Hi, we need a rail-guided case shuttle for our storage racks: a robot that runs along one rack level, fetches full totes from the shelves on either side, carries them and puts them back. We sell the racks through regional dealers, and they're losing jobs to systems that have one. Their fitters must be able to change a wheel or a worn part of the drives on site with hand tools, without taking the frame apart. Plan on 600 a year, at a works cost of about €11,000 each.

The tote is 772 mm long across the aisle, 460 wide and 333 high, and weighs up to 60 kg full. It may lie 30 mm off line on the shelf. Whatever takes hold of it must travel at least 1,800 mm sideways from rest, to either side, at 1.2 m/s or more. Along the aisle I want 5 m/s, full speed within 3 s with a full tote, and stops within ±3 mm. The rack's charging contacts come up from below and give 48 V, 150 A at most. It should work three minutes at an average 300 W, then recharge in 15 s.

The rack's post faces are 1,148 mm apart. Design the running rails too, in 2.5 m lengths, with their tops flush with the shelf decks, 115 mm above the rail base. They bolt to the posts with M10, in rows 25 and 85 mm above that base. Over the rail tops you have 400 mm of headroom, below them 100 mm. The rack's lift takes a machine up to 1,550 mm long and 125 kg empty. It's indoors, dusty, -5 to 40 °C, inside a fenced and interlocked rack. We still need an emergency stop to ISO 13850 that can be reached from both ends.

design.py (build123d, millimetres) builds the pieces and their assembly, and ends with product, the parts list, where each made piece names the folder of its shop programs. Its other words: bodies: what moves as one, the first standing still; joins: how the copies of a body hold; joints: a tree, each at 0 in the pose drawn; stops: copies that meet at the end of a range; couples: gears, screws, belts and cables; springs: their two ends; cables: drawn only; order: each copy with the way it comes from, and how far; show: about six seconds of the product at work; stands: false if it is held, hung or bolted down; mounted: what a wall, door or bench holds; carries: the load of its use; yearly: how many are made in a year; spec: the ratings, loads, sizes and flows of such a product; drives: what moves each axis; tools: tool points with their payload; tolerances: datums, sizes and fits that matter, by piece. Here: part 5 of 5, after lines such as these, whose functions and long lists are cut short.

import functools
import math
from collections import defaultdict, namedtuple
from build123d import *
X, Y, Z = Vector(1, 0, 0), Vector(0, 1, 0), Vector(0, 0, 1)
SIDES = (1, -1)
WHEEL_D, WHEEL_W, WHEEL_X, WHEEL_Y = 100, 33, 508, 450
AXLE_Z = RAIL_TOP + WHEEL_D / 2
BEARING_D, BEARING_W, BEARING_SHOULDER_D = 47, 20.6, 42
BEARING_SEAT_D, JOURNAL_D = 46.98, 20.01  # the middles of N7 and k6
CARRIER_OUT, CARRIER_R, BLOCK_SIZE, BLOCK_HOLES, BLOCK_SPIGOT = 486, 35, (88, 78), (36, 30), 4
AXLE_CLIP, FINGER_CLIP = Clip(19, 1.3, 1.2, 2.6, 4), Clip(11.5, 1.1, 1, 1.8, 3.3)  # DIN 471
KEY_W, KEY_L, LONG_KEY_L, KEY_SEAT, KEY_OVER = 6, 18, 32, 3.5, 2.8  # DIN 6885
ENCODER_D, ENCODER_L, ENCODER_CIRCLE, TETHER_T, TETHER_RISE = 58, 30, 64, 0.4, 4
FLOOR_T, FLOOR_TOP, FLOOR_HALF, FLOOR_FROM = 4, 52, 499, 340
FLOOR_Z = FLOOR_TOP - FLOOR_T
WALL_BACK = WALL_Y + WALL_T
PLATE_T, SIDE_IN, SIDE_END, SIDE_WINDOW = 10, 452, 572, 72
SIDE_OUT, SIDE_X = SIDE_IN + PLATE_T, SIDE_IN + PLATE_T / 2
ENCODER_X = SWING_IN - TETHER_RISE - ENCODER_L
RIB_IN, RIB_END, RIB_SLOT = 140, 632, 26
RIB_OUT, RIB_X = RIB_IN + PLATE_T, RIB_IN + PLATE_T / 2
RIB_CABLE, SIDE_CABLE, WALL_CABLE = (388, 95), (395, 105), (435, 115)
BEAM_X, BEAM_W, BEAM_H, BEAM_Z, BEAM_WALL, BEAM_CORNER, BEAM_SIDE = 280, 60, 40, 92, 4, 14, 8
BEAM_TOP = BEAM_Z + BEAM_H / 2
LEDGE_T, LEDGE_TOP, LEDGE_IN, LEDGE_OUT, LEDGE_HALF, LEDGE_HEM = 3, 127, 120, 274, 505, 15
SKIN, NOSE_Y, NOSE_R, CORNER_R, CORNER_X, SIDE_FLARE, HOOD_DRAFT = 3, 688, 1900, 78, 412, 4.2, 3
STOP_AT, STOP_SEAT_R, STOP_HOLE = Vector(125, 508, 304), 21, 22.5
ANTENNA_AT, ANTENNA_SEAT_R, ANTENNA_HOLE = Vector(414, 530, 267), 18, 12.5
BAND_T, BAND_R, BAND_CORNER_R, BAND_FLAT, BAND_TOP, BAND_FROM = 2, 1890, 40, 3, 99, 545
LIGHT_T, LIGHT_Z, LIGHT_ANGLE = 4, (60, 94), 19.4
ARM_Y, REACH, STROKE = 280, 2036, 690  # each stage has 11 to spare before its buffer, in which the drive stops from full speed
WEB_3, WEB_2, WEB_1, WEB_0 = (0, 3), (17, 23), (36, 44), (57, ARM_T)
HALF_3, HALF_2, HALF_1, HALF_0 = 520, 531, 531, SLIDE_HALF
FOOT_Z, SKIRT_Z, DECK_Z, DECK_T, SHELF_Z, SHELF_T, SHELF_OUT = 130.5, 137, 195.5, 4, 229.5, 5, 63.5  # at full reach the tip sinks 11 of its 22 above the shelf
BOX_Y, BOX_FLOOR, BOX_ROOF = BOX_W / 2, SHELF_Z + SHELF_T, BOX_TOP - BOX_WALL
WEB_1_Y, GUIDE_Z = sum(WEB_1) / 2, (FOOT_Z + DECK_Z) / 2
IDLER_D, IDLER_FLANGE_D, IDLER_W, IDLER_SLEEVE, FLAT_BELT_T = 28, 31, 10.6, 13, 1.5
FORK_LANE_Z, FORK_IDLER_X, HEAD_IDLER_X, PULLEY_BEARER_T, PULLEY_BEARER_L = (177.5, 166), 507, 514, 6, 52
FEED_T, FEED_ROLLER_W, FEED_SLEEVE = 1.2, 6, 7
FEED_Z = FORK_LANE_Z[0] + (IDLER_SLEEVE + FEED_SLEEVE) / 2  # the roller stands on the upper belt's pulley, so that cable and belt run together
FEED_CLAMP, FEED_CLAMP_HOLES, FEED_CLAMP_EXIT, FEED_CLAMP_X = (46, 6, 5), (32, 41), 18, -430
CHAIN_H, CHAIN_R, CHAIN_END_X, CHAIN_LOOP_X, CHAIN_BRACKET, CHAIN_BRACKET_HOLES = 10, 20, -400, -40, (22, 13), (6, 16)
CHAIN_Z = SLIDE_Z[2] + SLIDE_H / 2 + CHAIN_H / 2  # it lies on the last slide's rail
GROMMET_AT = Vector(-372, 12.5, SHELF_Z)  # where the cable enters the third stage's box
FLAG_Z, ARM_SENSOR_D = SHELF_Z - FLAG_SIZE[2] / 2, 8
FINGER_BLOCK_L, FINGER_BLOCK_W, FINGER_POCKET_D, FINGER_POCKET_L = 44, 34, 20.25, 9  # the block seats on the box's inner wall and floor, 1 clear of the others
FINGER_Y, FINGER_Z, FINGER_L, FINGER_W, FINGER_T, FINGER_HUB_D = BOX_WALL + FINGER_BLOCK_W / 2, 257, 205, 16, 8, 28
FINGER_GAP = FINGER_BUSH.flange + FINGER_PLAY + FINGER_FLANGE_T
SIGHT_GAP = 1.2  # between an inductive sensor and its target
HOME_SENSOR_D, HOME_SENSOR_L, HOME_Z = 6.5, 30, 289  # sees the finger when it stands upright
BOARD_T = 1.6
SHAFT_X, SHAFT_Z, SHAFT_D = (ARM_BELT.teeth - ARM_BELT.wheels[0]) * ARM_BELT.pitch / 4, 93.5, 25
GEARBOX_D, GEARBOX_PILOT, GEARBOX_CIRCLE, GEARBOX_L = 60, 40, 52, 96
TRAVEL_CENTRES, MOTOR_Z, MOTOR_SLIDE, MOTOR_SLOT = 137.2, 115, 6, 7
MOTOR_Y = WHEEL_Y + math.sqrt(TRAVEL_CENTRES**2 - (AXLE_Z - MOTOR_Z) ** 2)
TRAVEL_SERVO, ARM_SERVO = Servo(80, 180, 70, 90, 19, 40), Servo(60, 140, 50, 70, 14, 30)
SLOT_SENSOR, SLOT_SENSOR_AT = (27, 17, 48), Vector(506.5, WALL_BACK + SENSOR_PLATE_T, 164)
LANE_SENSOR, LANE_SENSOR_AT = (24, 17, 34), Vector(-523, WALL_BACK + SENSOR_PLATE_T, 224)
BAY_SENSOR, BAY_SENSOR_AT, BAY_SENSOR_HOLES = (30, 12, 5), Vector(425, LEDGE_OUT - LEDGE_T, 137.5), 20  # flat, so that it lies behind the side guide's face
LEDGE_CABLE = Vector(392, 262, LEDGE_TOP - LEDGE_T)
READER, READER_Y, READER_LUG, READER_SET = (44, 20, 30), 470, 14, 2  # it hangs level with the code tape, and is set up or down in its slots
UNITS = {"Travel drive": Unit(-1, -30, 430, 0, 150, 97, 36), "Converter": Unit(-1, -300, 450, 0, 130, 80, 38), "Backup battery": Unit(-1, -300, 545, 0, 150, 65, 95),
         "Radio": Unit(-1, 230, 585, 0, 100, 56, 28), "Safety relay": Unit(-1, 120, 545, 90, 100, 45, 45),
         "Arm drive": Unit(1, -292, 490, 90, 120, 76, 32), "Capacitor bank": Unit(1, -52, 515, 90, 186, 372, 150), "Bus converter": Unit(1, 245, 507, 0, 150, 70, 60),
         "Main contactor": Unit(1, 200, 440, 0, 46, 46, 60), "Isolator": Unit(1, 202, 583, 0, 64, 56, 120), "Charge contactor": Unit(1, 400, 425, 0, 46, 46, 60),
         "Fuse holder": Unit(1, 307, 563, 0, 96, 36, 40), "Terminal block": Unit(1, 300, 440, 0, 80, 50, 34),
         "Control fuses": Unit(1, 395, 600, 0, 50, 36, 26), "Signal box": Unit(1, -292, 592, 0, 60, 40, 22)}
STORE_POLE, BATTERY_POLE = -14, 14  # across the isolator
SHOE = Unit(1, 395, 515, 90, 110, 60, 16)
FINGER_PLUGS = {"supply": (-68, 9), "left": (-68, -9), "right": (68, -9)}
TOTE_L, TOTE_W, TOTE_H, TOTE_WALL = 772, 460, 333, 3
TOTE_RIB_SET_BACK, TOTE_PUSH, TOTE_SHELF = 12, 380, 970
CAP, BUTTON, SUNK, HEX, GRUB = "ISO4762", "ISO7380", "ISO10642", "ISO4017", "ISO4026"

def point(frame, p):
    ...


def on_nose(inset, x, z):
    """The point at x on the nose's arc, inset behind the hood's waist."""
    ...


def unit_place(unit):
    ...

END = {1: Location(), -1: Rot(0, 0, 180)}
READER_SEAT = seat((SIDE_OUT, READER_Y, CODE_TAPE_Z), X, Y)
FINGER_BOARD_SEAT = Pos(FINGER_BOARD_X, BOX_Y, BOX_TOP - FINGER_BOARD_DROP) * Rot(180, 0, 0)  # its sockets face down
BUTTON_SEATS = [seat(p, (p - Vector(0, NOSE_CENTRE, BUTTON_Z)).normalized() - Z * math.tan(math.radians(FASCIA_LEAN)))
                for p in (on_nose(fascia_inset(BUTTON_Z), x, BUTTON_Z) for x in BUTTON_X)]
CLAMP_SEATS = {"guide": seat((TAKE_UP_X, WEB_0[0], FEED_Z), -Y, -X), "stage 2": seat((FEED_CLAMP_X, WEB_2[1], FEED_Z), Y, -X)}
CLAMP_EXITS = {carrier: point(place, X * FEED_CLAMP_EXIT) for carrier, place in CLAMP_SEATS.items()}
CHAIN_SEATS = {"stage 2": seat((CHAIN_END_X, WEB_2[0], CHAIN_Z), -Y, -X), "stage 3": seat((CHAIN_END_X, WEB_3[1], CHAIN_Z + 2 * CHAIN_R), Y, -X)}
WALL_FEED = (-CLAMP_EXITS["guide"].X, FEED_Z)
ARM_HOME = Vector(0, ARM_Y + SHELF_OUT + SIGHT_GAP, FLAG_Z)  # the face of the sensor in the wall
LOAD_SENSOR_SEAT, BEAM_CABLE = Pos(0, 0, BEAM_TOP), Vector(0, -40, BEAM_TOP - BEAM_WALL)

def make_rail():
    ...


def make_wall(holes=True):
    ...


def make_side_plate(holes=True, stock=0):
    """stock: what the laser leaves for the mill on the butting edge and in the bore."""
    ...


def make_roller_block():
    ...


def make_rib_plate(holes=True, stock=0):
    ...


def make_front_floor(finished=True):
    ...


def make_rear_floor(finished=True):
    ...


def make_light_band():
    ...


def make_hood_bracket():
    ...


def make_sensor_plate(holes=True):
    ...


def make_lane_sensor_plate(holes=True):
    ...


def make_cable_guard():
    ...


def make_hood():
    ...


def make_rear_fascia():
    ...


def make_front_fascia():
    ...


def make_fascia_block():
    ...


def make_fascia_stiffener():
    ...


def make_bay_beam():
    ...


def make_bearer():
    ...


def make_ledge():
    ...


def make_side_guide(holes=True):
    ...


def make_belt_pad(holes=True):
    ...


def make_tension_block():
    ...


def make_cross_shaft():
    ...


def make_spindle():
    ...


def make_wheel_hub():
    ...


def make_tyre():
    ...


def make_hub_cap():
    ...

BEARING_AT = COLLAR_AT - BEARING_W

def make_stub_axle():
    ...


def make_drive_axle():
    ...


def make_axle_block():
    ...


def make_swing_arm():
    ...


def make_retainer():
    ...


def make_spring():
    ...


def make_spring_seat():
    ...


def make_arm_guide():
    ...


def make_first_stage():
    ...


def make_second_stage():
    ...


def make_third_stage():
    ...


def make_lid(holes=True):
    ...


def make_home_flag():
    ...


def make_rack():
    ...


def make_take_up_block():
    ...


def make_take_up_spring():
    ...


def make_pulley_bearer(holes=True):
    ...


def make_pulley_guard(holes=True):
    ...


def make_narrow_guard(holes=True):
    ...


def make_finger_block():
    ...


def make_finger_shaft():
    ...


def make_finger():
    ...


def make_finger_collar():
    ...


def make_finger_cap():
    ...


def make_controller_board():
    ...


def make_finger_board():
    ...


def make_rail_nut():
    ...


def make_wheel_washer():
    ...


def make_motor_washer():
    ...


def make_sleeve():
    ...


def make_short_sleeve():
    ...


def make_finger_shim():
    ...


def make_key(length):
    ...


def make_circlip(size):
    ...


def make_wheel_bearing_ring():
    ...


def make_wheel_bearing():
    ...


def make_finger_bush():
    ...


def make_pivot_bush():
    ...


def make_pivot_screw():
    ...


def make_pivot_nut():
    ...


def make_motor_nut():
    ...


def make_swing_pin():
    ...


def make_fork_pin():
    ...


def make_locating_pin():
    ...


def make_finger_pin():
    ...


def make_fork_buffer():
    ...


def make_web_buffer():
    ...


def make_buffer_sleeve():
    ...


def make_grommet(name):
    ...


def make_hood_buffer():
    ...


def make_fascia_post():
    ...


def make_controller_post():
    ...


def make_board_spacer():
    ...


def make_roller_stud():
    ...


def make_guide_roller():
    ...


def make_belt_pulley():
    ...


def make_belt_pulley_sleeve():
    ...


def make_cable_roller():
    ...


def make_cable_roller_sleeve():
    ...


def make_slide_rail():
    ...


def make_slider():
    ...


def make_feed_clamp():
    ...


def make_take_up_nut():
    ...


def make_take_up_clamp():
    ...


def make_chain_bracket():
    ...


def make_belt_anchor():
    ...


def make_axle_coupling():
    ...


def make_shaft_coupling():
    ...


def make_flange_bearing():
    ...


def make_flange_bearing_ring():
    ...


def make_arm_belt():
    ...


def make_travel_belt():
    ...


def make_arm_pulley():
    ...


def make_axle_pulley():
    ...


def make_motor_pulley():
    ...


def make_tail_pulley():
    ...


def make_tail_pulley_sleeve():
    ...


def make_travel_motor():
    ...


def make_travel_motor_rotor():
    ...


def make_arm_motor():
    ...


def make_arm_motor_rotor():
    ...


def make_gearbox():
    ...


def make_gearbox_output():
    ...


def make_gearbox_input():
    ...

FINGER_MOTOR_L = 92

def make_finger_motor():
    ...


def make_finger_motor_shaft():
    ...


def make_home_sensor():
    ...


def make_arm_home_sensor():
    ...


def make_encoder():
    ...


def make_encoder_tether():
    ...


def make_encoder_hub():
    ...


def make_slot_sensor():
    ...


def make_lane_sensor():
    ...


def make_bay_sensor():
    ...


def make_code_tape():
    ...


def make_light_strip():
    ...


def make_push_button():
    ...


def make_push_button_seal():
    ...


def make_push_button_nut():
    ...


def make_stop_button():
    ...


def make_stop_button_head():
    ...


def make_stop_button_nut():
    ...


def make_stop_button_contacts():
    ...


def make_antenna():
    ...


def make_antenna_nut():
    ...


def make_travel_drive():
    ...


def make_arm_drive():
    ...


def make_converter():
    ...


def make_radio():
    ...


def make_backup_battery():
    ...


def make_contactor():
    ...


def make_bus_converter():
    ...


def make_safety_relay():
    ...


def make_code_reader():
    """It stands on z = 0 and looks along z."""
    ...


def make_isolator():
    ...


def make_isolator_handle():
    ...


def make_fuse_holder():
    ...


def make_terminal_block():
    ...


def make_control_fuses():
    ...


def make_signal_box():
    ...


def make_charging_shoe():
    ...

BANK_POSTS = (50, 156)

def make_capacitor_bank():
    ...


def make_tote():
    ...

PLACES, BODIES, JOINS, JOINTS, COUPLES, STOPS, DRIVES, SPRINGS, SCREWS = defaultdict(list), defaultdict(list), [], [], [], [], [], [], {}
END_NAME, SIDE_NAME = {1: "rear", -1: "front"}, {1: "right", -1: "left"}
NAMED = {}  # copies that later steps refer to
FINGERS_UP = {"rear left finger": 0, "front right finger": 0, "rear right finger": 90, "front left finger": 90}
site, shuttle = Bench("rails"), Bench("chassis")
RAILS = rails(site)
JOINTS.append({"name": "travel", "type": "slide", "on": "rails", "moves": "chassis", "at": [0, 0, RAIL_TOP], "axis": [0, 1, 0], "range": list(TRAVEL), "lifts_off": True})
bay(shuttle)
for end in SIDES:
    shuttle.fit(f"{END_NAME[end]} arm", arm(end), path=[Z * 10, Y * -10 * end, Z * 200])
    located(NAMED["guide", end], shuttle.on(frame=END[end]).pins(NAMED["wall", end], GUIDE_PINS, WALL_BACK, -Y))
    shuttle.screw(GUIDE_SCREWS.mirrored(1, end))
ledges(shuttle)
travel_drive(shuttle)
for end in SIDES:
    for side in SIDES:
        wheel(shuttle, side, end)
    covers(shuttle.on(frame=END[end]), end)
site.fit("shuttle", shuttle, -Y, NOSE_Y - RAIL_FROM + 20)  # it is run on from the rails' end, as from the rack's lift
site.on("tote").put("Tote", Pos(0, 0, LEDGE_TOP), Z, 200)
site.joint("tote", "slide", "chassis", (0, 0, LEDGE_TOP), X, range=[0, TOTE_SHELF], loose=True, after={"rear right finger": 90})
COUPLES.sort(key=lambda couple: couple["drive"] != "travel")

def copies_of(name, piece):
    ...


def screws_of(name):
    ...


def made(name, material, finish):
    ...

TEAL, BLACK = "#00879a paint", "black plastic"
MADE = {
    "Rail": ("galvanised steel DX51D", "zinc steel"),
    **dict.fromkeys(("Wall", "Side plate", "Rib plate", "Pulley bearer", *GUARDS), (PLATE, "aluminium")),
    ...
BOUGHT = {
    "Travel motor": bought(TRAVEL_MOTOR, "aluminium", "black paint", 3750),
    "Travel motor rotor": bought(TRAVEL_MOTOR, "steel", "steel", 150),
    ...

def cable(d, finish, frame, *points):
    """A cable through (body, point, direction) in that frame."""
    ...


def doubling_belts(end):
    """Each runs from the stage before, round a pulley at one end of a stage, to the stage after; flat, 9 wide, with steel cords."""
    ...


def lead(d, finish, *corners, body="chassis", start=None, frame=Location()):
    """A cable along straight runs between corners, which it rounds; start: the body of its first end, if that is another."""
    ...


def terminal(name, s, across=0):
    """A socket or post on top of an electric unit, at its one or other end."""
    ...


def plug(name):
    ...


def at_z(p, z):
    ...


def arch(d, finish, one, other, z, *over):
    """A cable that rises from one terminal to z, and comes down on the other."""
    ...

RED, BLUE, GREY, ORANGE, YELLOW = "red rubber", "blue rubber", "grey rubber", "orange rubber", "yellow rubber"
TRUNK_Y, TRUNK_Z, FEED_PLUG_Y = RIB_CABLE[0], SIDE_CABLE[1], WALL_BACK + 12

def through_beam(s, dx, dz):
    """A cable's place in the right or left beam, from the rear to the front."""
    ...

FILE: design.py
def power_cables():
    bank = UNITS["Capacitor bank"]
    plus, minus = (point(unit_place(bank), (s * BANK_POSTS[0], -BANK_POSTS[1], bank.height + 10)) for s in SIDES)
    shoe = [Vector(SHOE.x + s * 4.7, SHOE.y, FLOOR_Z) for s in SIDES]
    feed, drive, arm_feed, arm_in = terminal("Terminal block", -1, -10), terminal("Travel drive", -1, 15), terminal("Terminal block", -1, 10), terminal("Arm drive", -1, -15)
    fused, switched, low = terminal("Fuse holder", -1), terminal("Bus converter", 1, 24), terminal("Converter", 1, -10)
    battery, battery_in, battery_out = terminal("Backup battery", -1), *(terminal("Isolator", s, BATTERY_POLE) for s in (-1, 1))
    standby, crossing = terminal("Control fuses", 1, 8), through_beam(1, -2.5, 6.9)
    return [arch(9, RED, plus, terminal("Fuse holder", 1), 246), arch(9, BLUE, minus, terminal("Terminal block", 1, -8), 246),
            arch(9, RED, fused, terminal("Isolator", 1, STORE_POLE), 222), arch(9, RED, terminal("Isolator", -1, STORE_POLE), switched, 222),
            arch(9, BLUE, terminal("Bus converter", 1, 8), terminal("Terminal block", 1, 16), 180),
            arch(7, RED, terminal("Bus converter", -1, -12), terminal("Main contactor", -1), 160), arch(7, RED, terminal("Main contactor", 1), terminal("Terminal block", -1), 150),
            arch(9, RED, shoe[1], terminal("Charge contactor", -1), 190), arch(9, RED, terminal("Charge contactor", 1), fused, 152, (345, 535)),
            arch(9, BLUE, shoe[0], terminal("Terminal block", 1, 8), 125),
            lead(9, ORANGE, feed, at_z(feed, 205), (feed.X, 490, 205), (feed.X, 490, 150), (BEAM_X - 3, TRUNK_Y + 12, 150), (BEAM_X - 3, TRUNK_Y + 12, BEAM_Z), through_beam(1, -3, 0)[1],
                 (RIB_IN - 20, -TRUNK_Y, BEAM_Z + 10), (20, -TRUNK_Y, 126), (20, drive.Y, 126), at_z(drive, 126), drive),
            lead(7, ORANGE, arm_feed, at_z(arm_feed, 180), (245, TRUNK_Y, 180), (245, TRUNK_Y, BEAM_Z - 6), (-225, TRUNK_Y, BEAM_Z - 6), (-225, TRUNK_Y, 135), at_z(arm_in, 135), arm_in),
            arch(5, RED, switched, terminal("Control fuses", -1, -8), 140, (375, switched.Y)), arch(4, RED, terminal("Control fuses", -1, 8), terminal("Bus converter", 1, -8), 132),
            lead(4, RED, battery, at_z(battery, 175), (battery.X, battery.Y + 50, 175), (battery.X, battery.Y + 50, 134), at_z(Vector(crossing[1]), 134), *crossing[::-1],
                 at_z(Vector(crossing[0]), 200), at_z(battery_in, 200), battery_in),
            lead(4, RED, battery_out, at_z(battery_out, 200), (270, battery_out.Y, 200), (270, battery_out.Y, 150), at_z(standby, 150), standby),
            arch(4, BLUE, terminal("Backup battery", 1), terminal("Converter", 1, 32), 175),
            *[lead(4, colour, start, at_z(start, z), (x, 410, z), (x, 410, BEAM_Z + dz), *through_beam(1, dx, dz), (BEAM_X + dx, -TRUNK_Y - 10, 125), at_z(end, 125), end)
              for colour, start, end, x, z, dx, dz in ((RED, terminal("Control fuses", 1, -8), terminal("Converter", -1, -10), 356, 128, 3, 5),
                                                       (RED, standby, terminal("Converter", -1, 10), 350, 138, 6, 0),
                                                       (BLUE, terminal("Terminal block", 1, -16), terminal("Converter", -1, -30), 356, 122, 3, -5))],
            lead(6, RED, low, at_z(low, 122), (200, -TRUNK_Y, 122), *to_hub(-1, "supply", RIB_OUT + 10))]


def motor_cables():
    travel = [Vector(RIB_IN + back - TRAVEL_SERVO.length, -MOTOR_Y, MOTOR_Z + TRAVEL_SERVO.flange / 2 + 14) for back in (60, 20)]
    arm_motor = [Vector(-SHAFT_X, WALL_BACK + GEARBOX_L + ARM_SERVO.length - back, SHAFT_Z + ARM_SERVO.flange / 2 + 14) for back in (60, 20)]
    clear_y = 68 - MOTOR_Y  # the travel motor's cables come down here, and stay 20 under the axle
    return [*[lead(d, colour, start, at_z(start, 205), (start.X, clear_y, 205), (start.X, clear_y, 129), at_z(end, 129), end)
              for d, colour, start, end in ((11, ORANGE, travel[0], terminal("Travel drive", -1, 35)), (6, GREY, travel[1], terminal("Travel drive", 1, -5)))],
            arch(7, ORANGE, arm_motor[0], terminal("Arm drive", 1, 20), 165), arch(6, GREY, arm_motor[1], terminal("Arm drive", 1, 5), 180),
            arch(6, GREY, terminal("Travel drive", 1, -30), plug("drive"), 120), arch(5, GREY, terminal("Arm drive", 1, -20), terminal("Signal box", 1, -8), 115)]


def to_hub(end, name, x):
    """From x along the wall to the controller, or in the rear body to the signal box."""
    if end == -1:
        return [(x, -TRUNK_Y, TRUNK_Z), (plug(name).X, -TRUNK_Y, TRUNK_Z), at_z(plug(name), TRUNK_Z), plug(name)]
    socket = terminal("Signal box", -1 if x < 0 else 1, 8)
    rise = [(x, TRUNK_Y, 140), (-335, TRUNK_Y, 140), (-335, socket.Y - 40, 140)] if x < -SHAFT_X else [(x, TRUNK_Y, TRUNK_Z), (-247, TRUNK_Y, TRUNK_Z), (-247, socket.Y - 40, TRUNK_Z)]
    return [*rise, at_z(socket, rise[-1][2]), socket]


def sensor_cables(end):
    leads, flip = [], lambda s, corners: [(s * x, end * y, z) for x, y, z in corners]
    through_side = [(SIDE_OUT + 14, *SIDE_CABLE), (SIDE_IN - 18, *SIDE_CABLE)]
    for s in SIDES:
        low = SLOT_SENSOR_AT + Vector(-6, SLOT_SENSOR[1] / 2, -SLOT_SENSOR[2] / 2)
        inside = -425 if s < 0 else 400
        leads.append(lead(3, GREY, *flip(s, [tuple(low), (low.X, low.Y, TRUNK_Z), *through_side]), *to_hub(end, f"{SIDE_NAME[s]} slot", inside if end == 1 else s * 400)))
        eye_at, wall_x, wall_z = BAY_SENSOR_AT - Vector(BAY_SENSOR[0] / 2, BAY_SENSOR[2] / 2, 0), *WALL_CABLE
        down = [tuple(at_z(LEDGE_CABLE, z)) for z in (eye_at.Z, wall_z)]
        leads.append(lead(2.5, GREY, *flip(s, [tuple(eye_at), *down, (wall_x, LEDGE_CABLE.Y, wall_z), (wall_x, 375, wall_z)]),
                          *to_hub(end, f"{SIDE_NAME[s]} overhang", inside if end == 1 else s * 400)))
    s, low = -end, LANE_SENSOR_AT + Vector(-5, LANE_SENSOR[1] / 2, -LANE_SENSOR[2] / 2)
    leads.append(lead(3, GREY, *flip(s, [(-low.X, low.Y, low.Z), (-low.X, low.Y, 193), (500, SIDE_CABLE[0], 190), (500, SIDE_CABLE[0], TRUNK_Z), through_side[1]]),
                      *to_hub(end, "lane", -425 if end == 1 else 400)))
    home = ARM_HOME + Y * HOME_SENSOR_L
    return leads + [lead(2.5, GREY, *flip(1, [tuple(home), (0, TRUNK_Y, FLAG_Z)]), *to_hub(end, "home", 0))]


def control_cables():
    box, load = terminal("Signal box", 1), Vector(-BEAM_X, -BAY_SENSOR[1] / 2, BEAM_TOP + 3)
    antennas = {end: point(END[end], ANTENNA_AT - Z * 16) for end in SIDES}
    lights = {end: point(END[end], on_nose(NOSE_R - BAND_R + BAND_T + LIGHT_T, -250 * end, LIGHT_Z[1] - 8)) for end in SIDES}
    power, reset, service, release = [point(END[-1] * place, Z * -37) for place in BUTTON_SEATS]
    encoder, coil = Vector(ENCODER_X + 6, WHEEL_Y - ENCODER_D / 2, AXLE_Z), point(unit_place(UNITS["Charge contactor"]), (0, -UNITS["Charge contactor"].width / 2, 40))
    feeds = {end: point(END[end], (-WALL_FEED[0], FEED_PLUG_Y, FEED_Z)) for end in SIDES}
    front, rear, socket = antennas[-1], antennas[1], terminal("Radio", 1, 14)
    rear_feed, radio, code = through_beam(-1, -1.5, -6), through_beam(-1, 3.5, 6.5), point(END[-1] * READER_SEAT, (0, READER[1] / 2 + 6, READER[2] / 2))
    return [lead(8, GREY, box, at_z(box, 150), (-BEAM_X + 5, 405, 150), (-BEAM_X + 5, 405, BEAM_Z), through_beam(-1, 5, 0)[1], at_z(plug("trunk"), BEAM_Z), plug("trunk")),
            lead(5, GREY, feeds[1], feeds[1] + Y * 22, *rear_feed, at_z(plug("rear arm"), rear_feed[1][2]), plug("rear arm")),
            lead(5, GREY, feeds[-1], feeds[-1] - Y * 22, *to_hub(-1, "front arm", feeds[-1].X)),
            lead(2.5, GREY, load, (load.X, BEAM_CABLE.Y + 18, load.Z + 8), (load.X, BEAM_CABLE.Y, load.Z + 8), (load.X, BEAM_CABLE.Y, BEAM_Z - 6.5), through_beam(-1, 3.8, -6.5)[1],
                 at_z(plug("load"), 95), plug("load")),
            lead(4, GREY, encoder, encoder - Y * 24, (400, TRUNK_Y, 140), *to_hub(1, "", 380), start="rear right swing arm"),
            lead(3, GREY, coil, (coil.X, TRUNK_Y, coil.Z), *to_hub(1, "", 340)),
            arch(5, GREY, terminal("Radio", 1), plug("radio"), 110), arch(4, GREY, code, plug("code"), 100, (-SIDE_IN + 40, code.Y)),
            # The antennas' leads have loops, so that they can be plugged in under a lifted hood
            lead(3, BLACK, front, at_z(front, FLOOR_TOP + 3), (front.X, socket.Y, FLOOR_TOP + 3), (-310, socket.Y, FLOOR_TOP + 3), (-310, socket.Y, 130), at_z(socket, 130), socket),
            lead(3, BLACK, rear, at_z(rear, 215), (rear.X, 595, 215), (345, 595, 215), (340, TRUNK_Y, 215), (340, TRUNK_Y, BEAM_Z - 12), (-250, TRUNK_Y, BEAM_Z - 12), *radio,
                 (-170, -420, 125), at_z(terminal("Radio", -1), 125), terminal("Radio", -1)),
            lead(3, RED, lights[-1], lights[-1] + Vector(0, 20, 14), at_z(plug("light"), 105), plug("light")),
            lead(3, RED, lights[1], lights[1] + Vector(0, -24, 22), at_z(terminal("Signal box", 1, 12), 120), terminal("Signal box", 1, 12)),
            *[lead(3, GREY, tab, tab + Vector(0, 24, 3), *way, at_z(end, way[-1][2]), end)
              for tab, way, end in ((power, [(205, -615, 192), (205, -510, 192), (205, -510, 125)], terminal("Converter", 1, 16)), (reset, [(-90, -615, 192)], terminal("Safety relay", 1, 12)),
                                    (service, [(-135, -560, 190), (-160, -540, 130)], plug("buttons")), (release, [(-70, -520, 190), (-70, -520, 125)], terminal("Travel drive", 1, 30)))]]


def stop_cables():
    stops = {end: point(END[end], STOP_AT - Z * 47) for end in SIDES}
    button, outputs = through_beam(-1, -6, -1.5), through_beam(-1, -3, 5)
    arm_drive, coil = terminal("Arm drive", -1, 10), point(unit_place(UNITS["Main contactor"]), (0, -UNITS["Main contactor"].width / 2, 40))
    relay = lambda s, across: terminal("Safety relay", s, across)
    return [lead(5, YELLOW, stops[1], at_z(stops[1], 228), (button[0][0], TRUNK_Y, 228), *button, (-200, -415, 130), at_z(relay(-1, -12), 130), relay(-1, -12)),
            arch(5, YELLOW, stops[-1], relay(1, 0), 205, (-270, -530), (-270, -585)),  # with a loop, so that the hood can be lifted
            arch(6, YELLOW, relay(1, -12), plug("stop"), 125), arch(5, YELLOW, relay(-1, 12), terminal("Travel drive", 1, 15), 122),
            lead(6, YELLOW, relay(-1, 0), at_z(relay(-1, 0), 135), (-200, -425, 135), *outputs[::-1], (outputs[0][0], TRUNK_Y, 135), at_z(arm_drive, 135), arm_drive),
            lead(4, YELLOW, terminal("Arm drive", -1, -28), at_z(terminal("Arm drive", -1, -28), 112), (-225, TRUNK_Y + 6, 112), (coil.X - 30, TRUNK_Y + 6, TRUNK_Z), (coil.X, TRUNK_Y + 6, coil.Z), coil),
            lead(3, YELLOW, coil + X * 12, coil + Vector(12, -14, 0), (coil.X + 30, coil.Y - 14, 140), (coil.X + 30, 480, 140), at_z(terminal("Bus converter", -1, 12), 140), terminal("Bus converter", -1, 12))]


def arm_cables(end):
    """The flat cable from behind the wall to the finger board, its energy chain, and the leads of the two gearmotors and their home sensors."""
    frame = END[end] * Pos(0, ARM_Y, 0)
    one, two, three = (f"{END_NAME[end]} stage {k}" for k in (1, 2, 3))
    plugs = {name: point(FINGER_BOARD_SEAT, (x, y, BOARD_T)) for name, (x, y) in FINGER_PLUGS.items()}
    r, roller, loop = (IDLER_D + FEED_T) / 2, Vector(FORK_IDLER_X, WEB_1_Y, FEED_Z), Vector(CHAIN_LOOP_X, (WEB_3[1] + WEB_2[0]) / 2, CHAIN_Z + CHAIN_R)
    fixed, moving = (Vector(CLAMP_EXITS[carrier].X, WEB_1_Y + s * r, FEED_Z) for s, carrier in zip(SIDES, CLAMP_SEATS))
    low, high = (point(place, (CHAIN_BRACKET[0] / 2, 0, CHAIN_BRACKET[1] - 4)) for place in CHAIN_SEATS.values())
    bend = [(two, loop - Z * CHAIN_R, X), (two, loop + X * CHAIN_R, Z), (three, loop + Z * CHAIN_R, -X)]
    chain = cable(CHAIN_H, BLACK, frame, (two, (CHAIN_END_X, loop.Y, low.Z), X), *bend, (three, (CHAIN_END_X, loop.Y, high.Z), -X))
    inside, tail = BOX_FLOOR + 10, high.X - 24
    runs = [lead(FEED_T, ORANGE, (fixed.X, FEED_PLUG_Y - ARM_Y, FEED_Z), fixed, fixed + X * FEED_CLAMP_EXIT, body=f"{END_NAME[end]} take-up", start="chassis", frame=frame),
            cable(FEED_T, ORANGE, frame, (one, roller + Y * r, X), (one, roller + X * r, -Y), (one, roller - Y * r, -X)),
            lead(FEED_T, ORANGE, moving + X * FEED_CLAMP_EXIT, moving, (moving.X, low.Y, FEED_Z), (moving.X, low.Y, low.Z), low, body=two, frame=frame),
            cable(FEED_T, ORANGE, frame, *bend),
            lead(FEED_T, ORANGE, high, (tail, high.Y, high.Z), (tail, high.Y, SHELF_Z - 7), GROMMET_AT - Z * 7, at_z(GROMMET_AT, inside), at_z(plugs["supply"], inside), plugs["supply"], body=three, frame=frame)]
    leads = [runs[0] | {"through": [at for run in runs for at in run["through"]]}, chain]
    for s, name in zip(SIDES, ("right", "left")):
        back = HALF_3 - FINGER_BLOCK_L - FINGER_MOTOR_L
        motor, y = Vector(s * back, FINGER_Y, FINGER_Z), plugs[name].Y
        fold = [(s * (back - x), y, z) for x, z in ((124, FINGER_Z + 25), (44, FINGER_Z + 25), (44, FINGER_Z - 15))]  # slack to lift the board out and unplug it
        leads += [lead(3, GREY, motor, (s * (back - 124), FINGER_Y, FINGER_Z), *fold, at_z(plugs[name], FINGER_Z - 15), plugs[name], body=three, frame=frame),
                  lead(2.5, GREY, (s * (HALF_3 + FINGER_GAP - SIGHT_GAP - HOME_SENSOR_L), FINGER_Y, HOME_Z), at_z(motor - X * s * 14, HOME_Z), motor + Vector(-s * 14, 0, 6), motor + Z * 6, body=three, frame=frame)]
    return leads


# Electrics
# Store: the capacitor bank (83 F, 48 V) and its 200 A fuse, in leads of 25 mm2. The shoe charges it at up to 150 A through the charge contactor, ahead of the isolator.
# Isolator: one pole opens the store and the shoe, the other the battery (20 A fuse, 2.5 mm2 through the right beam and back). It is turned and padlocked from outside,
#   at the rear fascia; both converters, and so all drives, fingers and coils, are then without supply.
# 48 V: the bus converter holds it while the bank falls to 24 V, and returns braking energy. With the bank empty it lets the shuttle creep to its charger on the battery (15 A fuse).
#   It starts softly once the main contactor has closed, and so precharges the drives.
#   Main contactor, terminal block, then the travel drive (30 A, 75 A peak; 60 A fuse, 2 x 10 mm2 through the right beam) and the arm drive (12 A, 30 A peak; 30 A fuse, 2 x 4 mm2).
#   Bank, shoe and both converters have their minus on the terminal block. Neither pole is joined to the frame.
#   Each drive feeds its motor and brake by the orange cable and reads its absolute encoder by the grey one.
# 24 V, 10 A: the converter, fed from the store (15 A fuse) and backed by the battery. It feeds the controller, and through that the drives' logic and brakes, the radio, the sensors,
#   the light strips, the signal box, the safety relay and the arms: 8.7 A at most.
#   The travel drive's logic and brake, the radio, the code reader and the front light share a 3 A fuse (1.6 A). All four-pin XH plugs are pinned 24 V, ground, CAN high, CAN low.
# Buttons: one latches the converter on and off, one resets the safety relay, one tells the controller of service, and one, while held, feeds the travel brake from the battery.
# CAN 1: controller, travel drive, code reader, radio, and by the trunk in the left beam the signal box, the arm drive and the distance encoder. CAN 2: controller and both finger boards.
# Inputs: the front slot, lane, overhang and arm home sensors and the load sensor go to the controller; the rear ones go to the signal box, which also switches the charge contactor.
#   All of these are PNP, and their inputs are pulled down. Travel is released only while both arm home sensors see their flags; a broken lead reads as an arm that is out.
#   The code tape gives the place in the aisle and its end limits.
# Fingers: each arm has its own 3 A fuse and cable, plugged behind the wall to a flat cable 5 x 1.2 of four cores and two aramid threads, for 24 V (2.2 A) and CAN.
#   The finger board's two bridges drive the gearmotors; it reads their encoders, and their NPN home sensors on pulled-up inputs.
# Stop: both red buttons lie in series in each of the safety relay's two channels. Its instant contacts cut the fingers' 24 V and start the drives' stop ramps:
#   travel slows at 2 m/s2, within the tyres' grip, and stands after 2.5 s and 6.3 m from 5 m/s. The controller keeps 7 m clear ahead at that speed.
#   After 3 s its delayed contacts open both torque-off channels of each drive and drop the main contactor, whose mirror contact it watches; the brakes then close.
# The harness is tied to walls and floors every 100 mm; the ties are left out
CABLES = [*power_cables(), *motor_cables(), *control_cables(), *stop_cables(), *(c for end in SIDES for c in (*sensor_cables(end), *arm_cables(end), *doubling_belts(end)))]

FINGER_REACH = HALF_3 + FINGER_GAP - TOTE_L / 2 + TOTE_RIB_SET_BACK  # from a finger to the ribs on the tote's end
FINGER_ROOM = 30  # the arms go that much further, so that the fingers swing down clear of the tote
FINGER_MIDDLES = {name: [s * (HALF_3 + FINGER_GAP), s * (ARM_Y - FINGER_L / 2), FINGER_Z] for s, name in zip(SIDES, ("rear right finger", "front left finger"))}
SEAT_FIT = {"features": [{"at": [CARRIER_OUT - BEARING_W / 2, WHEEL_Y, AXLE_Z], "d": BEARING_SEAT_D, "size": "JS7"}]}


if __name__ == "__main__":
    assembly = Compound(children=[
        *copies_of("Rail", make_rail()),  # Rail
        *copies_of("Rail nut", make_rail_nut()),  # Rail nut
        *copies_of("Code tape", make_code_tape()),  # Code tape
        *copies_of("Wall", make_wall()),  # Wall
        *copies_of("Locating pin", make_locating_pin()),  # Locating pin
        *copies_of("Trunk grommet", make_grommet("Trunk grommet")),  # Trunk grommet
        *copies_of("Small grommet", make_grommet("Small grommet")),  # Small grommet
        *copies_of("Gearbox", make_gearbox()),  # Gearbox
        *copies_of("Gearbox output", make_gearbox_output()),  # Gearbox output
        *copies_of("Gearbox input", make_gearbox_input()),  # Gearbox input
        *copies_of("Arm motor", make_arm_motor()),  # Arm motor
        *copies_of("Arm motor rotor", make_arm_motor_rotor()),  # Arm motor rotor
        *copies_of("Side plate", make_side_plate()),  # Side plate
        *copies_of("Side grommet", make_grommet("Side grommet")),  # Side grommet
        *copies_of("Rib plate", make_rib_plate()),  # Rib plate
        *copies_of("Rear floor", make_rear_floor()),  # Rear floor
        *copies_of("Light band", make_light_band()),  # Light band
        *copies_of("Light strip", make_light_strip()),  # Light strip
        *copies_of("Hood bracket", make_hood_bracket()),  # Hood bracket
        *copies_of("Hood buffer", make_hood_buffer()),  # Hood buffer
        *copies_of("Roller block", make_roller_block()),  # Roller block
        *copies_of("Roller stud", make_roller_stud()),  # Roller stud
        *copies_of("Guide roller", make_guide_roller()),  # Guide roller
        *copies_of("Fascia post", make_fascia_post()),  # Fascia post
        *copies_of("Sensor plate", make_sensor_plate()),  # Sensor plate
        *copies_of("Lane sensor plate", make_lane_sensor_plate()),  # Lane sensor plate
        *copies_of("Slot sensor", make_slot_sensor()),  # Slot sensor
        *copies_of("Lane sensor", make_lane_sensor()),  # Lane sensor
        *copies_of("Arm home sensor", make_arm_home_sensor()),  # Arm home sensor
        *copies_of("Cable guard", make_cable_guard()),  # Cable guard
        *copies_of("Spindle", make_spindle()),  # Spindle
        *copies_of("Key", make_key(KEY_L)),  # Key
        *copies_of("Long key", make_key(LONG_KEY_L)),  # Long key
        *copies_of("Arm pulley", make_arm_pulley()),  # Arm pulley
        *copies_of("Shaft coupling", make_shaft_coupling()),  # Shaft coupling
        *copies_of("Cross shaft", make_cross_shaft()),  # Cross shaft
        *copies_of("Bay beam", make_bay_beam()),  # Bay beam
        *copies_of("Front floor", make_front_floor()),  # Front floor
        *copies_of("Flange bearing", make_flange_bearing()),  # Flange bearing
        *copies_of("Flange bearing ring", make_flange_bearing_ring()),  # Flange bearing ring
        *copies_of("Belt pad", make_belt_pad()),  # Belt pad
        *copies_of("Load sensor", make_bay_sensor()),  # Load sensor
        *copies_of("Tension block", make_tension_block()),  # Tension block
        *copies_of("Tail pulley sleeve", make_tail_pulley_sleeve()),  # Tail pulley sleeve
        *copies_of("Tail pulley", make_tail_pulley()),  # Tail pulley
        *copies_of("Arm belt", make_arm_belt()),  # Arm belt
        *copies_of("Arm guide", make_arm_guide()),  # Arm guide
        *copies_of("Slide rail", make_slide_rail()),  # Slide rail
        *copies_of("Slider", make_slider()),  # Slider
        *copies_of("Belt anchor", make_belt_anchor()),  # Belt anchor
        *copies_of("First stage", make_first_stage()),  # First stage
        *copies_of("Rack", make_rack()),  # Rack
        *copies_of("Take-up block", make_take_up_block()),  # Take-up block
        *copies_of("Take-up clamp", make_take_up_clamp()),  # Take-up clamp
        *copies_of("Take-up nut", make_take_up_nut()),  # Take-up nut
        *copies_of("Take-up spring", make_take_up_spring()),  # Take-up spring
        *copies_of("Feed clamp", make_feed_clamp()),  # Feed clamp
        *copies_of("Chain bracket", make_chain_bracket()),  # Chain bracket
        *copies_of("Second stage", make_second_stage()),  # Second stage
        *copies_of("Web buffer", make_web_buffer()),  # Web buffer
        *copies_of("Buffer sleeve", make_buffer_sleeve()),  # Buffer sleeve
        *copies_of("Third stage", make_third_stage()),  # Third stage
        *copies_of("Home flag", make_home_flag()),  # Home flag
        *copies_of("Lid", make_lid()),  # Lid
        *copies_of("Finger board", make_finger_board()),  # Finger board
        *copies_of("Board spacer", make_board_spacer()),  # Board spacer
        *copies_of("Finger block", make_finger_block()),  # Finger block
        *copies_of("Home sensor", make_home_sensor()),  # Home sensor
        *copies_of("Finger bush", make_finger_bush()),  # Finger bush
        *copies_of("Finger motor", make_finger_motor()),  # Finger motor
        *copies_of("Finger motor shaft", make_finger_motor_shaft()),  # Finger motor shaft
        *copies_of("Finger shaft", make_finger_shaft()),  # Finger shaft
        *copies_of("Finger shim", make_finger_shim()),  # Finger shim
        *copies_of("Finger circlip", make_circlip(FINGER_CLIP)),  # Finger circlip
        *copies_of("Finger pin", make_finger_pin()),  # Finger pin
        *copies_of("Short sleeve", make_short_sleeve()),  # Short sleeve
        *copies_of("Finger", make_finger()),  # Finger
        *copies_of("Finger collar", make_finger_collar()),  # Finger collar
        *copies_of("Finger cap", make_finger_cap()),  # Finger cap
        *copies_of("Fork buffer", make_fork_buffer()),  # Fork buffer
        *copies_of("Belt pulley sleeve", make_belt_pulley_sleeve()),  # Belt pulley sleeve
        *copies_of("Belt pulley", make_belt_pulley()),  # Belt pulley
        *copies_of("Fork pin", make_fork_pin()),  # Fork pin
        *copies_of("Cable roller sleeve", make_cable_roller_sleeve()),  # Cable roller sleeve
        *copies_of("Cable roller", make_cable_roller()),  # Cable roller
        *copies_of("Pulley bearer", make_pulley_bearer()),  # Pulley bearer
        *copies_of("Pulley guard", make_pulley_guard()),  # Pulley guard
        *copies_of("Narrow guard", make_narrow_guard()),  # Narrow guard
        *copies_of("Sleeve", make_sleeve()),  # Sleeve
        *copies_of("Bearer", make_bearer()),  # Bearer
        *copies_of("Ledge", make_ledge()),  # Ledge
        *copies_of("Side guide", make_side_guide()),  # Side guide
        *copies_of("Overhang sensor", make_bay_sensor()),  # Overhang sensor
        *copies_of("Ledge grommet", make_grommet("Ledge grommet")),  # Ledge grommet
        *copies_of("Travel drive", make_travel_drive()),  # Travel drive
        *copies_of("Converter", make_converter()),  # Converter
        *copies_of("Radio", make_radio()),  # Radio
        *copies_of("Safety relay", make_safety_relay()),  # Safety relay
        *copies_of("Code reader", make_code_reader()),  # Code reader
        *copies_of("Bus converter", make_bus_converter()),  # Bus converter
        *copies_of("Isolator", make_isolator()),  # Isolator
        *copies_of("Isolator handle", make_isolator_handle()),  # Isolator handle
        *copies_of("Arm drive", make_arm_drive()),  # Arm drive
        *copies_of("Capacitor bank", make_capacitor_bank()),  # Capacitor bank
        *copies_of("Backup battery", make_backup_battery()),  # Backup battery
        *copies_of("Contactor", make_contactor()),  # Contactor
        *copies_of("Fuse holder", make_fuse_holder()),  # Fuse holder
        *copies_of("Terminal block", make_terminal_block()),  # Terminal block
        *copies_of("Control fuses", make_control_fuses()),  # Control fuses
        *copies_of("Signal box", make_signal_box()),  # Signal box
        *copies_of("Charging shoe", make_charging_shoe()),  # Charging shoe
        *copies_of("Controller post", make_controller_post()),  # Controller post
        *copies_of("Controller board", make_controller_board()),  # Controller board
        *copies_of("Drive axle", make_drive_axle()),  # Drive axle
        *copies_of("Axle pulley", make_axle_pulley()),  # Axle pulley
        *copies_of("Axle coupling", make_axle_coupling()),  # Axle coupling
        *copies_of("Travel motor", make_travel_motor()),  # Travel motor
        *copies_of("Travel motor rotor", make_travel_motor_rotor()),  # Travel motor rotor
        *copies_of("Motor pulley", make_motor_pulley()),  # Motor pulley
        *copies_of("Motor washer", make_motor_washer()),  # Motor washer
        *copies_of("Motor nut", make_motor_nut()),  # Motor nut
        *copies_of("Travel belt", make_travel_belt()),  # Travel belt
        *copies_of("Swing arm", make_swing_arm()),  # Swing arm
        *copies_of("Wheel bearing", make_wheel_bearing()),  # Wheel bearing
        *copies_of("Wheel bearing ring", make_wheel_bearing_ring()),  # Wheel bearing ring
        *copies_of("Retainer", make_retainer()),  # Retainer
        *copies_of("Stub axle", make_stub_axle()),  # Stub axle
        *copies_of("Circlip", make_circlip(AXLE_CLIP)),  # Circlip
        *copies_of("Pivot bush", make_pivot_bush()),  # Pivot bush
        *copies_of("Encoder", make_encoder()),  # Encoder
        *copies_of("Encoder tether", make_encoder_tether()),  # Encoder tether
        *copies_of("Encoder hub", make_encoder_hub()),  # Encoder hub
        *copies_of("Swing pin", make_swing_pin()),  # Swing pin
        *copies_of("Pivot screw", make_pivot_screw()),  # Pivot screw
        *copies_of("Pivot nut", make_pivot_nut()),  # Pivot nut
        *copies_of("Spring", make_spring()),  # Spring
        *copies_of("Spring seat", make_spring_seat()),  # Spring seat
        *copies_of("Wheel hub", make_wheel_hub()),  # Wheel hub
        *copies_of("Tyre", make_tyre()),  # Tyre
        *copies_of("Wheel washer", make_wheel_washer()),  # Wheel washer
        *copies_of("Hub cap", make_hub_cap()),  # Hub cap
        *copies_of("Rear fascia", make_rear_fascia()),  # Rear fascia
        *copies_of("Fascia block", make_fascia_block()),  # Fascia block
        *copies_of("Fascia stiffener", make_fascia_stiffener()),  # Fascia stiffener
        *copies_of("Hood", make_hood()),  # Hood
        *copies_of("Stop button", make_stop_button()),  # Stop button
        *copies_of("Stop button head", make_stop_button_head()),  # Stop button head
        *copies_of("Stop button nut", make_stop_button_nut()),  # Stop button nut
        *copies_of("Stop button contacts", make_stop_button_contacts()),  # Stop button contacts
        *copies_of("Antenna", make_antenna()),  # Antenna
        *copies_of("Antenna nut", make_antenna_nut()),  # Antenna nut
        *copies_of("Axle block", make_axle_block()),  # Axle block
        *copies_of("Front fascia", make_front_fascia()),  # Front fascia
        *copies_of("Push button", make_push_button()),  # Push button
        *copies_of("Push button seal", make_push_button_seal()),  # Push button seal
        *copies_of("Push button nut", make_push_button_nut()),  # Push button nut
        *copies_of("Tote", make_tote()),  # Tote
        *screws_of("Button screw M3x10, locking patch"),  # Button screw M3x10, locking patch
        *screws_of("Button screw M3x6, locking patch"),  # Button screw M3x6, locking patch
        *screws_of("Button screw M3x8, locking patch"),  # Button screw M3x8, locking patch
        *screws_of("Button screw M4x12, locking patch"),  # Button screw M4x12, locking patch
        *screws_of("Button screw M4x16, locking patch"),  # Button screw M4x16, locking patch
        *screws_of("Button screw M4x8, locking patch"),  # Button screw M4x8, locking patch
        *screws_of("Button screw M5x10, locking patch"),  # Button screw M5x10, locking patch
        *screws_of("Button screw M5x12, locking patch"),  # Button screw M5x12, locking patch
        *screws_of("Button screw M5x16, locking patch"),  # Button screw M5x16, locking patch
        *screws_of("Button screw M5x20, locking patch"),  # Button screw M5x20, locking patch
        *screws_of("Button screw M5x40, locking patch"),  # Button screw M5x40, locking patch
        *screws_of("Button screw M6x20, locking patch"),  # Button screw M6x20, locking patch
        *screws_of("Button screw M8x16, locking patch"),  # Button screw M8x16, locking patch
        *screws_of("Button screw M8x35, locking patch"),  # Button screw M8x35, locking patch
        *screws_of("Cap screw M12x70, locking patch"),  # Cap screw M12x70, locking patch
        *screws_of("Cap screw M3x12, locking patch"),  # Cap screw M3x12, locking patch
        *screws_of("Cap screw M3x20, locking patch"),  # Cap screw M3x20, locking patch
        *screws_of("Cap screw M3x30, locking patch"),  # Cap screw M3x30, locking patch
        *screws_of("Cap screw M4x10, locking patch"),  # Cap screw M4x10, locking patch
        *screws_of("Cap screw M4x12, locking patch"),  # Cap screw M4x12, locking patch
        *screws_of("Cap screw M4x30, locking patch"),  # Cap screw M4x30, locking patch
        *screws_of("Cap screw M4x60, locking patch"),  # Cap screw M4x60, locking patch
        *screws_of("Cap screw M4x8, locking patch"),  # Cap screw M4x8, locking patch
        *screws_of("Cap screw M5x16, locking patch"),  # Cap screw M5x16, locking patch
        *screws_of("Cap screw M6x25, locking patch"),  # Cap screw M6x25, locking patch
        *screws_of("Cap screw M6x30, locking patch"),  # Cap screw M6x30, locking patch
        *screws_of("Cap screw M6x40, locking patch"),  # Cap screw M6x40, locking patch
        *screws_of("Cap screw M6x65, locking patch"),  # Cap screw M6x65, locking patch
        *screws_of("Cap screw M8x20, locking patch"),  # Cap screw M8x20, locking patch
        *screws_of("Countersunk screw M3x10, locking patch"),  # Countersunk screw M3x10, locking patch
        *screws_of("Countersunk screw M3x12, locking patch"),  # Countersunk screw M3x12, locking patch
        *screws_of("Countersunk screw M3x16, locking patch"),  # Countersunk screw M3x16, locking patch
        *screws_of("Countersunk screw M3x6, locking patch"),  # Countersunk screw M3x6, locking patch
        *screws_of("Countersunk screw M3x8, locking patch"),  # Countersunk screw M3x8, locking patch
        *screws_of("Countersunk screw M4x10, locking patch"),  # Countersunk screw M4x10, locking patch
        *screws_of("Countersunk screw M4x12, locking patch"),  # Countersunk screw M4x12, locking patch
        *screws_of("Countersunk screw M4x14, locking patch"),  # Countersunk screw M4x14, locking patch
        *screws_of("Countersunk screw M4x20, locking patch"),  # Countersunk screw M4x20, locking patch
        *screws_of("Countersunk screw M4x8, locking patch"),  # Countersunk screw M4x8, locking patch
        *screws_of("Hexagon bolt M10x20"),  # Hexagon bolt M10x20
        *screws_of("Set screw M4x6, locking patch"),  # Set screw M4x6, locking patch
        *screws_of("Set screw M5x6, locking patch"),  # Set screw M5x6, locking patch
    ])

product = {
    "name": "Rail-guided case shuttle robot",
    "yearly": 600,
    "pieces": {**{name: made(name, *entry) for name, entry in MADE.items()}, **BOUGHT,
               **{name: {"bought": f"{s.kind} M{s.size}x{s.length}", "finish": "black steel" if s.kind in (CAP, GRUB) else "zinc steel"} for name, s in SCREWS.items()}},
    "bodies": dict(BODIES),
    "joins": JOINS,
    "joints": JOINTS,
    "stops": STOPS,
    "couples": COUPLES,
    "springs": SPRINGS,
    "cables": CABLES,
    "drives": DRIVES,
    # The ledges carry the load. The fingers only drag it and bear none of its weight: their pull stands under "loads".
    "tools": [{"on": NAMED["ledge", 1], "at": [0, LEDGE_IN + 40, LEDGE_TOP], "payload_kg": 60},
              *({"on": NAMED[name], "at": at, "payload_kg": 0} for name, at in FINGER_MIDDLES.items())],
    "order": site.steps,
    "show": [{"move": {"travel": 700, "rear left finger": -90, "front left finger": 0, "rear right finger": 90}, "seconds": 1.2},
             {"move": {"rear stage 1": FINGER_REACH / 3}, "seconds": 0.3},
             {"move": {"rear stage 1": (FINGER_REACH + TOTE_PUSH) / 3, "tote": TOTE_PUSH}, "seconds": 0.6},
             {"move": {"rear stage 1": (TOTE_PUSH - FINGER_REACH + FINGER_ROOM) / 3}, "seconds": 0.3},
             {"move": {"rear right finger": 0, "front right finger": -90}, "seconds": 0.3},
             {"move": {"rear stage 1": (TOTE_PUSH - FINGER_REACH) / 3}, "seconds": 0.2},
             {"move": {"rear stage 1": -FINGER_REACH / 3, "tote": 0}, "seconds": 0.6},
             {"move": {"rear stage 1": 0}, "seconds": 0.3},
             {"move": FINGERS_UP, "seconds": 0.3},
             {"move": {"rear stage 1": -REACH / 3}, "seconds": 1.5},
             {"move": {"rear stage 1": 0}, "seconds": 1.5},
             {"move": {"travel": 0}, "seconds": 1}],
    "carries": [{"on": [NAMED["ledge", end] for end in SIDES], "newtons": 590}],
    # It works inside a fenced and interlocked rack, so the belts and pulleys of the bay lie open.
    "stands": False,
    "mounted": list(RAILS.values()),
    "spec": {"grams": 121000, "volts": 48, "watts": 300, "run_hours": 0.05, "celsius": [-5, 40],
             # Two fingers drag and start a 60 kg tote.
             "loads": [{"on": NAMED[name], "newtons": 120, "way": [math.copysign(1, at[0]), 0, 0], "at": at} for name, at in FINGER_MIDDLES.items()]},
    "tolerances": {"Axle block": SEAT_FIT, "Swing arm": SEAT_FIT, "Stub axle": {"features": [{"at": [JOURNAL_D / 2, 0, BEARING_AT + BEARING_W / 2], "size": "js6"}]}},
}
